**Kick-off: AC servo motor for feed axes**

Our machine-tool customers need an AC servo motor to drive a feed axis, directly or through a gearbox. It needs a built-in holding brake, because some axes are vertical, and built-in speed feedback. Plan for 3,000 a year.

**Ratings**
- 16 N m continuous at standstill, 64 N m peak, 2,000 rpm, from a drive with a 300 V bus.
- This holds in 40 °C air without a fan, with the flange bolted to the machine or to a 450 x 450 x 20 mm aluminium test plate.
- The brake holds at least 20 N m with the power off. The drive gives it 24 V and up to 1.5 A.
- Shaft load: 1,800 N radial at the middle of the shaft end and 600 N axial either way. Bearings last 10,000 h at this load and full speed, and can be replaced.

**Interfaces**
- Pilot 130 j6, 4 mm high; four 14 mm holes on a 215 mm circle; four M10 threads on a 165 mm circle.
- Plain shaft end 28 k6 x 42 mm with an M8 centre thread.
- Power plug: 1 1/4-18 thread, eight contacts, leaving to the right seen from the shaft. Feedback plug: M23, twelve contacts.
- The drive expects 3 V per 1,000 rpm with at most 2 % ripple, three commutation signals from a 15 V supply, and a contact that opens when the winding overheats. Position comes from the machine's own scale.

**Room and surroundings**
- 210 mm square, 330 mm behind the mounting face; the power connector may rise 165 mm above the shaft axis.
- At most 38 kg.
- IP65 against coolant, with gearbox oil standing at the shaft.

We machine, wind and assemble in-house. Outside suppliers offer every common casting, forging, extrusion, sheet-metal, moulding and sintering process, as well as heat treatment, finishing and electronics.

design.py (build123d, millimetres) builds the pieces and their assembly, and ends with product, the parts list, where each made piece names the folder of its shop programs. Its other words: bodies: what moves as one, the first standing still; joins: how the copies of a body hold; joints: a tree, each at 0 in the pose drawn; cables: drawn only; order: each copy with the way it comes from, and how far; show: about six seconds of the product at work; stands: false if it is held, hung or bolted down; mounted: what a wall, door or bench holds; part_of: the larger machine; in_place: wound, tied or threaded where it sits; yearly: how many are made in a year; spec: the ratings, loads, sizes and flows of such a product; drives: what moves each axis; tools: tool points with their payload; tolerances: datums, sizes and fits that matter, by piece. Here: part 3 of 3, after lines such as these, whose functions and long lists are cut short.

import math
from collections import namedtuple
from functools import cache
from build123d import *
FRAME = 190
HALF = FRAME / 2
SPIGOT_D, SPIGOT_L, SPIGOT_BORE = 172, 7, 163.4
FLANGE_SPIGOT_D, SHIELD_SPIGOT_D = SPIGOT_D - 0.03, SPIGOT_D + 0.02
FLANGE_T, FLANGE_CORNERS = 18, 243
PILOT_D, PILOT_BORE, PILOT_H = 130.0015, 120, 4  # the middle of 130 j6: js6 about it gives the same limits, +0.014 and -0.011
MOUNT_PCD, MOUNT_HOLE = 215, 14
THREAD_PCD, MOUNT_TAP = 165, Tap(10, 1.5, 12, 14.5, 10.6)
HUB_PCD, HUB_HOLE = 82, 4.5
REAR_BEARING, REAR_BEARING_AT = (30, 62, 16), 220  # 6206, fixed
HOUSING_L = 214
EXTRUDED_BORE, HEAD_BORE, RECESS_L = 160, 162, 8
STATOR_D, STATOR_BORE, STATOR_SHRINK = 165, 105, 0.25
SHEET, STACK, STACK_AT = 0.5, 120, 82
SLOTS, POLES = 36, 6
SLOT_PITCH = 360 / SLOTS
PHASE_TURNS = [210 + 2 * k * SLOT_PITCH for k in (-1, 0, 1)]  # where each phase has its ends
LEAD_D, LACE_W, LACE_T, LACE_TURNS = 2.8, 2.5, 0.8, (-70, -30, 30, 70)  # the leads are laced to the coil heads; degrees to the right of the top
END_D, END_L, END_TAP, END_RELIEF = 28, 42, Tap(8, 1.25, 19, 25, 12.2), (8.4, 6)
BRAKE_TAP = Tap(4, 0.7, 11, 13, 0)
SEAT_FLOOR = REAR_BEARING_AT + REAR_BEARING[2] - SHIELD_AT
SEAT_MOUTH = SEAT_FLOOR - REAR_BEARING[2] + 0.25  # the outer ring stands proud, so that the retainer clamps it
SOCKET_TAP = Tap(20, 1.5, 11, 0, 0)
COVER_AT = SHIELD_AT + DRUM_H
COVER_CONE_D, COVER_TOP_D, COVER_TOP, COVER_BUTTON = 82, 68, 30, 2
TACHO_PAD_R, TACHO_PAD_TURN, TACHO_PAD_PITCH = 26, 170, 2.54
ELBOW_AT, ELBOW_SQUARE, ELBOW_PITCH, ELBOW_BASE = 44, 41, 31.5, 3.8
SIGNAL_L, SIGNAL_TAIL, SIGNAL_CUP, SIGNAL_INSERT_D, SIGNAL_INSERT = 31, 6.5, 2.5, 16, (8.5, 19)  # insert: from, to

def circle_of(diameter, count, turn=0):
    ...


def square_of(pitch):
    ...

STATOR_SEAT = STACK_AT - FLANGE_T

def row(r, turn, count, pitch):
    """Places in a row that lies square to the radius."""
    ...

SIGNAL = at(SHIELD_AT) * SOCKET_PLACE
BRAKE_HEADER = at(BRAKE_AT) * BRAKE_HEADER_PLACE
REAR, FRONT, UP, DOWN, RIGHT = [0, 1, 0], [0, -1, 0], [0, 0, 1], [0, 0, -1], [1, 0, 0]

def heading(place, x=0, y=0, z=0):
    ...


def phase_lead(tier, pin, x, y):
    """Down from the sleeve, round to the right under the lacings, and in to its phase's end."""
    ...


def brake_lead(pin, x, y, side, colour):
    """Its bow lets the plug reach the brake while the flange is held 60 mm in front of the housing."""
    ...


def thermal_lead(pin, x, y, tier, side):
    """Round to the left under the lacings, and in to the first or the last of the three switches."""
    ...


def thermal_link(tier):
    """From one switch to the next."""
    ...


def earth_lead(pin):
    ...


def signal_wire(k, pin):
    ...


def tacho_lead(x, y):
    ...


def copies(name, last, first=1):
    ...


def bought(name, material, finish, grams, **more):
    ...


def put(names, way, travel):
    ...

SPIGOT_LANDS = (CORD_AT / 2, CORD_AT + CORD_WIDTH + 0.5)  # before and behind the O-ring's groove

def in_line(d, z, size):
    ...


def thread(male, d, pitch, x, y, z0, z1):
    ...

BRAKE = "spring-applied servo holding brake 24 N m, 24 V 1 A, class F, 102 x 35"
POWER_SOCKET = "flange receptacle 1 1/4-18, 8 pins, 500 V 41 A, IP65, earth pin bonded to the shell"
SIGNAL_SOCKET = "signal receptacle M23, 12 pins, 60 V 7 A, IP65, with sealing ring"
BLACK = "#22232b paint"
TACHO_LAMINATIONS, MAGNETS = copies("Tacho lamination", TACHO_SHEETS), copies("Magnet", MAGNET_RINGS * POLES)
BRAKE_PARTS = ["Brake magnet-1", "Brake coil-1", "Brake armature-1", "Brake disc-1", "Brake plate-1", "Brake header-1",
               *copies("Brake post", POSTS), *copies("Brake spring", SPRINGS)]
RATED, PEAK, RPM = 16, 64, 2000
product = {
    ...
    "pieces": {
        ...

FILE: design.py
        "Brake magnet": bought(BRAKE, "steel", "zinc steel", 860, threads=[thread(False, BRAKE_TAP.d, BRAKE_TAP.pitch, x, y, 0, BRAKE_TAP.depth)
            for x, y in circle_of(HUB_PCD, 4)]),
        "Brake coil": bought(BRAKE, "copper, potted", "copper", 130),
        "Brake armature": bought(BRAKE, "steel", "nitrided grey steel", 205),
        "Brake disc": bought(BRAKE, "steel with friction linings", "#4a4038 plastic", 80),
        "Brake plate": bought(BRAKE, "steel", "nitrided grey steel", 140),
        "Brake post": bought(BRAKE, "steel", "zinc steel", 3),
        "Brake spring": bought(BRAKE, "spring steel", "bright steel", 2),
        "Brake header": bought(BRAKE, "pa46", "white plastic", 0.3),
        "Brake plug": bought("keyed plug with crimp contacts, 2 poles, pitch 3, 5 A, 125 C", "pa46", "white plastic", 0.3),
        "Brake hub": bought("toothed hub for the holding brake, 24 teeth, bore 35 H7 with keyway", "steel", "nitrided grey steel", 150),
        "Core key": bought("parallel key DIN6885 A 12 x 8 x 50, steel C45", "steel C45", "bright steel", 36),
        "Brake key": bought("parallel key DIN6885 A 10 x 8 x 18, steel C45", "steel C45", "bright steel", 10),
        "Tacho key": bought("parallel key DIN6885 A 5 x 5 x 12, steel C45", "steel C45", "bright steel", 2),
        "Brake circlip": bought("shaft circlip DIN 471 35 x 1.5, groove 33 x 1.6", "spring steel", "blackened spring steel", 4, flexible=True),
        "Bearing circlip": bought("shaft circlip DIN 471 30 x 1.5, groove 28.6 x 1.6", "spring steel", "blackened spring steel", 3, flexible=True),
        "Tacho magnet": bought("ring magnet 40 x 32 x 18, bonded samarium cobalt, 0.65 T, for six radial poles", "samarium cobalt", "#3a3a3c paint", 54),
        "Tacho winding": bought("enamelled copper wire 0.4, 9 full-pitch coils of 20 turns in star, 3 V per 1000 rpm", "copper", "copper", 17),
        "Hall sensor": bought("Hall latch SS41F, TO-92S, 4.5 to 24 V", "epoxy", "black plastic", 0.1),
        "Servo clamp": bought("servo mount clamp for M3", "stainless steel", "stainless steel", 2),
        "Spacer": bought("round spacer M2.5 x 3, bore 2.7, outside 5, brass", "brass", "brass", 0.4),
        "Board header": bought("JST PH header B7B-PH-K, 7 pins, 2 A", "nylon", "white plastic", 0.4),
        "Board plug": bought("JST PH plug PHR-7 with crimp contacts, 2 A", "nylon", "white plastic", 0.4),
        "Feedback socket shell": bought(SIGNAL_SOCKET, "brass, nickel plated", "nickel", 46,
            threads=[thread(True, SOCKET_TAP.d, SOCKET_TAP.pitch, 0, 0, 0, -SIGNAL_TAIL)]),
        "Feedback socket insert": bought(SIGNAL_SOCKET, "pa66", "black plastic", 3),
        "Feedback socket pins": bought(SIGNAL_SOCKET, "brass, gold plated", "gold", 2),
        "Power socket flange": bought(POWER_SOCKET, "zinc", BLACK, 16),
        "Power socket shell": bought(POWER_SOCKET, "brass, nickel plated", "nickel", 42),
        "Power socket insert": bought(POWER_SOCKET, "pa66", "#3b3633 plastic", 7),
        "Power socket pins": bought(POWER_SOCKET, "brass, silver plated", "silver", 10),
        "Earth lug": bought("crimp ring terminal M4, 2.5 mm2, angled, bare", "copper, tinned", "tin", 1.4),
        "Earth washer": bought("serrated lock washer DIN 6798 A M4, 4.3 x 8 x 0.5", "spring steel", "zinc steel", 0.2),  # without its teeth
        "Bonding washer": bought("serrated lock washer DIN 6798 A M3, 3.2 x 6 x 0.4", "spring steel", "blackened steel", 0.06),  # without its teeth
        "Plate rivet": bought("grooved pin 2 x 5, round head, steel, ISO 8746", "mild steel", "zinc steel", 0.18),
        "Lead sleeve": bought("insulating sleeving 14 x 1, glass braid and silicone, class H", "glass and silicone", "#a8452c plastic", 1.5),
        "Gasket stop": bought("shim ring 3 x 6 x 1.2, steel, DIN 988", "steel", "zinc steel", 0.2),
        "Frame O ring": bought("O-ring 168 x 2, NBR", "rubber NBR", "black rubber", 2),
        "Cover O ring": bought("O-ring 103 x 1.5, NBR", "rubber NBR", "black rubber", 0.7),
        "Bearing O ring": bought("O-ring 71.5 x 1.5, NBR", "rubber NBR", "black rubber", 0.5),
        "Sealing washer": bought("flat sealing ring DIN 7603 4 x 8 x 1, aluminium, for M4", "aluminium", "aluminium", 0.1),
        "Lock washer": bought("spring lock washer DIN 7980 M8, 8.1 x 12.7 x 2", "spring steel", "blackened steel", 1.2),
        "Frame screw": {"bought": "ISO4762 M8x25", "finish": "blackened steel"},
        "Brake screw": {"bought": "ISO4762 M4x40", "finish": "zinc steel"},
        "Cover screw": {"bought": "ISO4762 M4x25", "finish": "blackened steel"},
        "Retainer screw": {"bought": "ISO4762 M4x20"},
        "Earth screw": {"bought": "ISO4762 M4x8"},
        "Tacho screw": {"bought": "ISO4762 M6x16"},
        "Clamp screw": {"bought": "ISO4762 M3x10"},
        "Board screw": {"bought": "ISO4762 M2.5x10"},
        "Elbow screw": {"bought": "ISO4762 M3x10", "finish": "blackened steel"},
        "Socket screw": {"bought": "ISO7380 M3x10", "finish": "blackened steel"},
    },
    "bodies": {
        "frame": ["Housing-1"],
        "rotor": ["Shaft-1", "Rotor core-1", "Core key-1", *MAGNETS, *copies("End ring", 2), "Band-1", *copies("Band ring", 2),
                  "Front bearing inner-1", "Rear bearing inner-1", "Bearing circlip-1", "Brake disc-1", "Brake hub-1", "Brake key-1", "Brake circlip-1",
                  "Tacho hub-1", "Tacho key-1", "Tacho magnet-1", "Tacho washer-1", "Tacho screw-1"],
    },
    # Every screw without a lock washer or a serrated washer is set with medium threadlocker, which no join names
    "joins": [
        ["Stator core-1", "Housing-1", "press"],  # shrunk in
        *[[part, "Stator core-1", "glue"] for part in copies("Slot liner", SLOTS) + copies("Slot wedge", SLOTS)],  # impregnating resin
        *[[f"Phase winding-{tier + 1}", f"Slot liner-{round(turn / SLOT_PITCH) + 1}", "glue"] for tier, turn in enumerate(PHASE_TURNS)],  # to all its liners
        *[["Star link-1", phase, "solder"] for phase in copies("Phase winding", 3)],  # torch-brazed
        *[[f"Thermal switch-{k}", f"Phase winding-{k}", "glue"] for k in (1, 2, 3)],  # laced on before impregnating
        *[[lacing, "Phase winding-1", "tie"] for lacing in copies("Lacing", len(LACE_TURNS))],
        ["Lead sleeve-1", "Housing-1", "glue"],  # silicone, which also takes the pull off the leads' ends
        ["Rotor core-1", "Shaft-1", "press"],  # shrunk on
        ["Brake hub-1", "Shaft-1", "press"],
        *[[magnet, "Rotor core-1", "glue"] for magnet in MAGNETS],
        *[[f"End ring-{k}", "Rotor core-1", "press"] for k in (1, 2)],
        ["Band-1", MAGNETS[0], "glue"],  # to all the magnets and both end rings
        *[[f"Band ring-{k}", "Band-1", "press"] for k in (1, 2)],  # shrunk on
        *[[f"Band ring-{k}", f"End ring-{k}", "glue"] for k in (1, 2)],  # epoxy under the lip
        ["Front bearing inner-1", "Shaft-1", "press"],
        ["Rear bearing inner-1", "Shaft-1", "press"],
        ["Shaft seal-1", "Flange-1", "press"],
        ["Tacho magnet-1", "Tacho hub-1", "glue"],
        *[[sheet, "Tacho carrier-1", "glue"] for sheet in TACHO_LAMINATIONS],
        *[[*pair, "glue"] for pair in zip(TACHO_LAMINATIONS, TACHO_LAMINATIONS[1:])],  # bonding varnish, baked on a mandrel with the lugs in line
        ["Tacho winding-1", TACHO_LAMINATIONS[0], "glue"],
        *[[part, "Sensor board-1", "solder"] for part in copies("Hall sensor", 3) + ["Board header-1"]],
        *[[f"{part} plug-1", f"{part} header-1", "press"] for part in ("Board", "Brake")],  # held by contacts and a friction lock, and pulled by hand
        *[[rivet, "Housing-1", "press"] for rivet in copies("Plate rivet", 2)],
    ],
    "joints": [{"name": "shaft", "type": "hinge", "on": "frame", "moves": "rotor", "at": [0, 0, HALF], "axis": FRONT}],
    "drives": [{"joint": "shaft", "by": ["Phase winding-2", "Magnet-1"], "rated": RATED, "peak": PEAK, "speed": RPM * 6, "brake": True}],
    "tools": [{"on": "Shaft-1", "at": [0, -END_L / 2, HALF], "payload_kg": 180}],
    # Rails, all from the drive in its cabinet, where their fuses and current limits are:
    #   three phases from a 300 V bus, 24.6 A in blocks (20 A rms; 106 A for a second): power socket, 2.5 mm2 PTFE leads, phase windings, star link
    #   24 V, 1 A, from the drive's brake output with its varistor: power socket, brake plug, brake coil
    #   the three thermal switches, in series, go to the drive's trip input
    #   earth: from its pin to the lug, between serrated washers on the housing's bare seat. Elbow and socket are bonded through the
    #   gasket stops, which lie on bare metal, and through dry screws whose serrated washers bite through the paint.
    #   15 V, 40 mA: feedback socket, plug, sensor board, Hall sensors; three Hall signals and the speed voltage return the same way
    # The machine's stop button brakes the motor and cuts the drive and the 24 V, and the brake closes.
    # This type has no encoder: the tachogenerator closes the speed loop, and the machine's linear scale the position loop.
    # The power socket is soldered with its leads drawn out of the elbow; then they are pulled back from the open front and laced down.
    "cables": [
        phase_lead(0, 6, 3.5, -4.5), phase_lead(1, 0, 4.5, -0.5), phase_lead(2, 2, 4.5, 4.5),
        brake_lead(7, 9, -2, 1, "red plastic"), brake_lead(1, 9, 1.5, -1, "blue plastic"),
        thermal_lead(5, -1, -1.5, 2, 1), thermal_lead(3, -1, 1.5, 0, -1), thermal_link(0), thermal_link(1),
        earth_lead(4),
        *[signal_wire(k, pin) for k, pin in enumerate((7, 8, 5, 0, 4, 1, 2))],
        *[tacho_lead(x, y) for x, y in row(TACHO_PAD_R, TACHO_PAD_TURN, 4, TACHO_PAD_PITCH)],
    ],
    "order": [
        put("Housing-1", UP, 10),
        {"group": "stator", "steps": [
            put("Stator core-1", REAR, 10),
            put(copies("Slot liner", SLOTS), REAR, STACK + 5),
            *[{"put": [phase], "in_place": "wound"} for phase in copies("Phase winding", 3)],
            put(copies("Slot wedge", SLOTS), REAR, STACK + 30),
            put("Star link-1", FRONT, 25),
            put(copies("Thermal switch", 3), FRONT, 30)]},
        put("@stator", REAR, 185),
        put("Lead sleeve-1", UP, 25),
        put("Earth washer-1", UP, 10),
        put("Earth lug-1", UP, 10),
        put("Earth washer-2", UP, 15),
        put("Earth screw-1", UP, 20),
        put("Gasket-1", UP, 15),
        put(copies("Gasket stop", 4), UP, 15),
        put("Connector elbow-1", UP, 15),
        # Two of the elbow's screws stand under its barrel, and take a ball-ended driver that leans 20 degrees.
        *[{"put": [f"{part}-{k + 1}"], "path": [[0, 0, lift], [0, math.copysign(15, y), 0]]}
            for part, lift in (("Bonding washer", 2), ("Elbow screw", 10.2)) for k, (x, y) in enumerate(square_of(ELBOW_PITCH))],

        put("Gasket-2", RIGHT, 10),
        put(copies("Gasket stop", 8, 5), RIGHT, 10),
        put([f"Power socket {part}-1" for part in ("flange", "shell", "insert", "pins")], RIGHT, 20),
        put(copies("Bonding washer", 8, 5), RIGHT, 25),
        put(copies("Socket screw", 4), RIGHT, 25),
        {"put": copies("Lacing", len(LACE_TURNS)), "in_place": "tied"},
        {"group": "shield", "steps": [
            put("Rear shield-1", REAR, 10),
            put("Frame O ring-2", FRONT, 20),
            put(["Rear bearing inner-1", "Rear bearing outer-1"], FRONT, 20),
            put("Bearing retainer-1", FRONT, 10),
            put(copies("Retainer screw", 3), REAR, 60)]},
        {"group": "rotor", "steps": [
            put("Shaft-1", UP, 10),
            put("Core key-1", UP, 10),
            put("Rotor core-1", FRONT, 260),
            put("End ring-1", FRONT, 130),
            *[put(magnet, REAR, 185) for magnet in MAGNETS],
            put("End ring-2", REAR, 65),
            {"put": ["Band-1"], "in_place": "wound"},
            put("Band ring-1", FRONT, 125),
            put("Band ring-2", REAR, 60),
            put("Brake key-1", UP, 10),
            put("Brake hub-1", FRONT, 115),
            put("Brake circlip-1", FRONT, 95),
            put("@shield", REAR, 55),
            put("Bearing circlip-1", REAR, 40)]},
        put("@rotor", REAR, 280),
        put(copies("Lock washer", 4), REAR, 10),
        put(copies("Frame screw", 8, 5), REAR, 30),
        # Bearing and brake go into the flange on the bench. The brake is plugged in and released, so that its disc finds the hub's teeth,
        # and a sleeve through the empty seal seat presses the inner ring home.
        {"group": "flange", "steps": [
            put("Flange-1", FRONT, 10),
            put("Frame O ring-1", REAR, 20),
            put("Wave spring-1", REAR, 30),
            put("Bearing O ring-1", REAR, 15),
            put(["Front bearing inner-1", "Front bearing outer-1"], REAR, 25),
            put(BRAKE_PARTS, REAR, 10),
            put(copies("Sealing washer", 4), FRONT, 15),
            put(copies("Brake screw", 4), FRONT, 50),
            put("Brake plug-1", heading(BRAKE_HEADER, 0, 0, 1), 10)]},
        put("@flange", FRONT, 120),
        put(copies("Frame screw", 4), FRONT, 40),
        put("Shaft seal-1", FRONT, 55),
        {"put": ["Tacho key-1"], "path": [[0, 0, 5], [0, 35, 0]]},
        {"group": "tacho rotor", "steps": [put("Tacho hub-1", REAR, 10), put("Tacho magnet-1", REAR, 20)]},
        put("@tacho rotor", REAR, 40),
        put("Tacho washer-1", REAR, 15),
        put("Tacho screw-1", REAR, 30),
        {"group": "board", "steps": [put("Sensor board-1", REAR, 10), put("Board header-1", REAR, 10), put(copies("Hall sensor", 3), FRONT, 10)]},
        {"group": "tacho stator", "steps": [
            *[put(sheet, REAR, 5) for sheet in TACHO_LAMINATIONS],
            {"put": ["Tacho winding-1"], "in_place": "wound"},
            put("Tacho carrier-1", FRONT, 25),
            put(copies("Spacer", 3), REAR, 10),
            put("@board", REAR, 15),
            put(copies("Board screw", 3), REAR, 15)]},
        put("@tacho stator", REAR, 40),
        put(copies("Servo clamp", 3), REAR, 40),
        put(copies("Clamp screw", 3), REAR, 45),
        put([f"Feedback socket {part}-1" for part in ("shell", "insert", "pins")], heading(SIGNAL, 0, 0, 1), 50),
        put("Board plug-1", REAR, 10),
        put("Cover O ring-1", REAR, 15),
        put("Rear cover-1", REAR, 20),
        put(copies("Sealing washer", 8, 5), REAR, 15),
        put(copies("Cover screw", 4), REAR, 40),
        put("Rating plate-1", UP, 10),
        put(copies("Plate rivet", 2), UP, 10),
    ],
    "show": [{"move": {"shaft": 90}, "seconds": 0.8}, {"move": {"shaft": 1170}, "seconds": 2.2, "steady": True}, {"move": {"shaft": 1260}, "seconds": 0.8},
        {"move": {"shaft": 0}, "seconds": 2.2}],
    "tolerances": {
        "Housing": {"features": [in_line(SPIGOT_D, RECESS_L / 2, "H7"), in_line(SPIGOT_D, HOUSING_L - RECESS_L / 2, "H7"),
            in_line(STATOR_D - STATOR_SHRINK, STATOR_SEAT + STACK / 2, "H7")]},
        "Flange": {"features": [*[in_line(FLANGE_SPIGOT_D, FLANGE_T + z, "js6") for z in SPIGOT_LANDS], in_line(PILOT_D, -PILOT_H / 2, "js6")]},
        "Rear shield": {"features": [*[in_line(SHIELD_SPIGOT_D, -z, "js6") for z in SPIGOT_LANDS],
            in_line(REAR_BEARING[1], (SEAT_MOUTH + SEAT_FLOOR) / 2, "H7")]},
    },
    "part_of": "machine tool feed axis",
    "stands": False,
    "mounted": ["Flange-1"],
    "spec": {
        "size": [FRAME, END_L + COVER_AT + COVER_TOP + COVER_BUTTON, None], "grams": 33000, "ip": 65,
        "mates": [["Flange-1", f"PCD {MOUNT_PCD}"], ["Flange-1", f"PCD {THREAD_PCD}"], ["Shaft-1", "M8"]],
        "loads": [{"on": "Shaft-1", "newtons": 1800, "way": DOWN, "at": [0, -END_L / 2, HALF]}, {"on": "Shaft-1", "newtons": 600, "way": FRONT, "at": [0, -END_L, HALF]},
                  {"joint": "shaft", "newton_metres": PEAK}],
    },
}
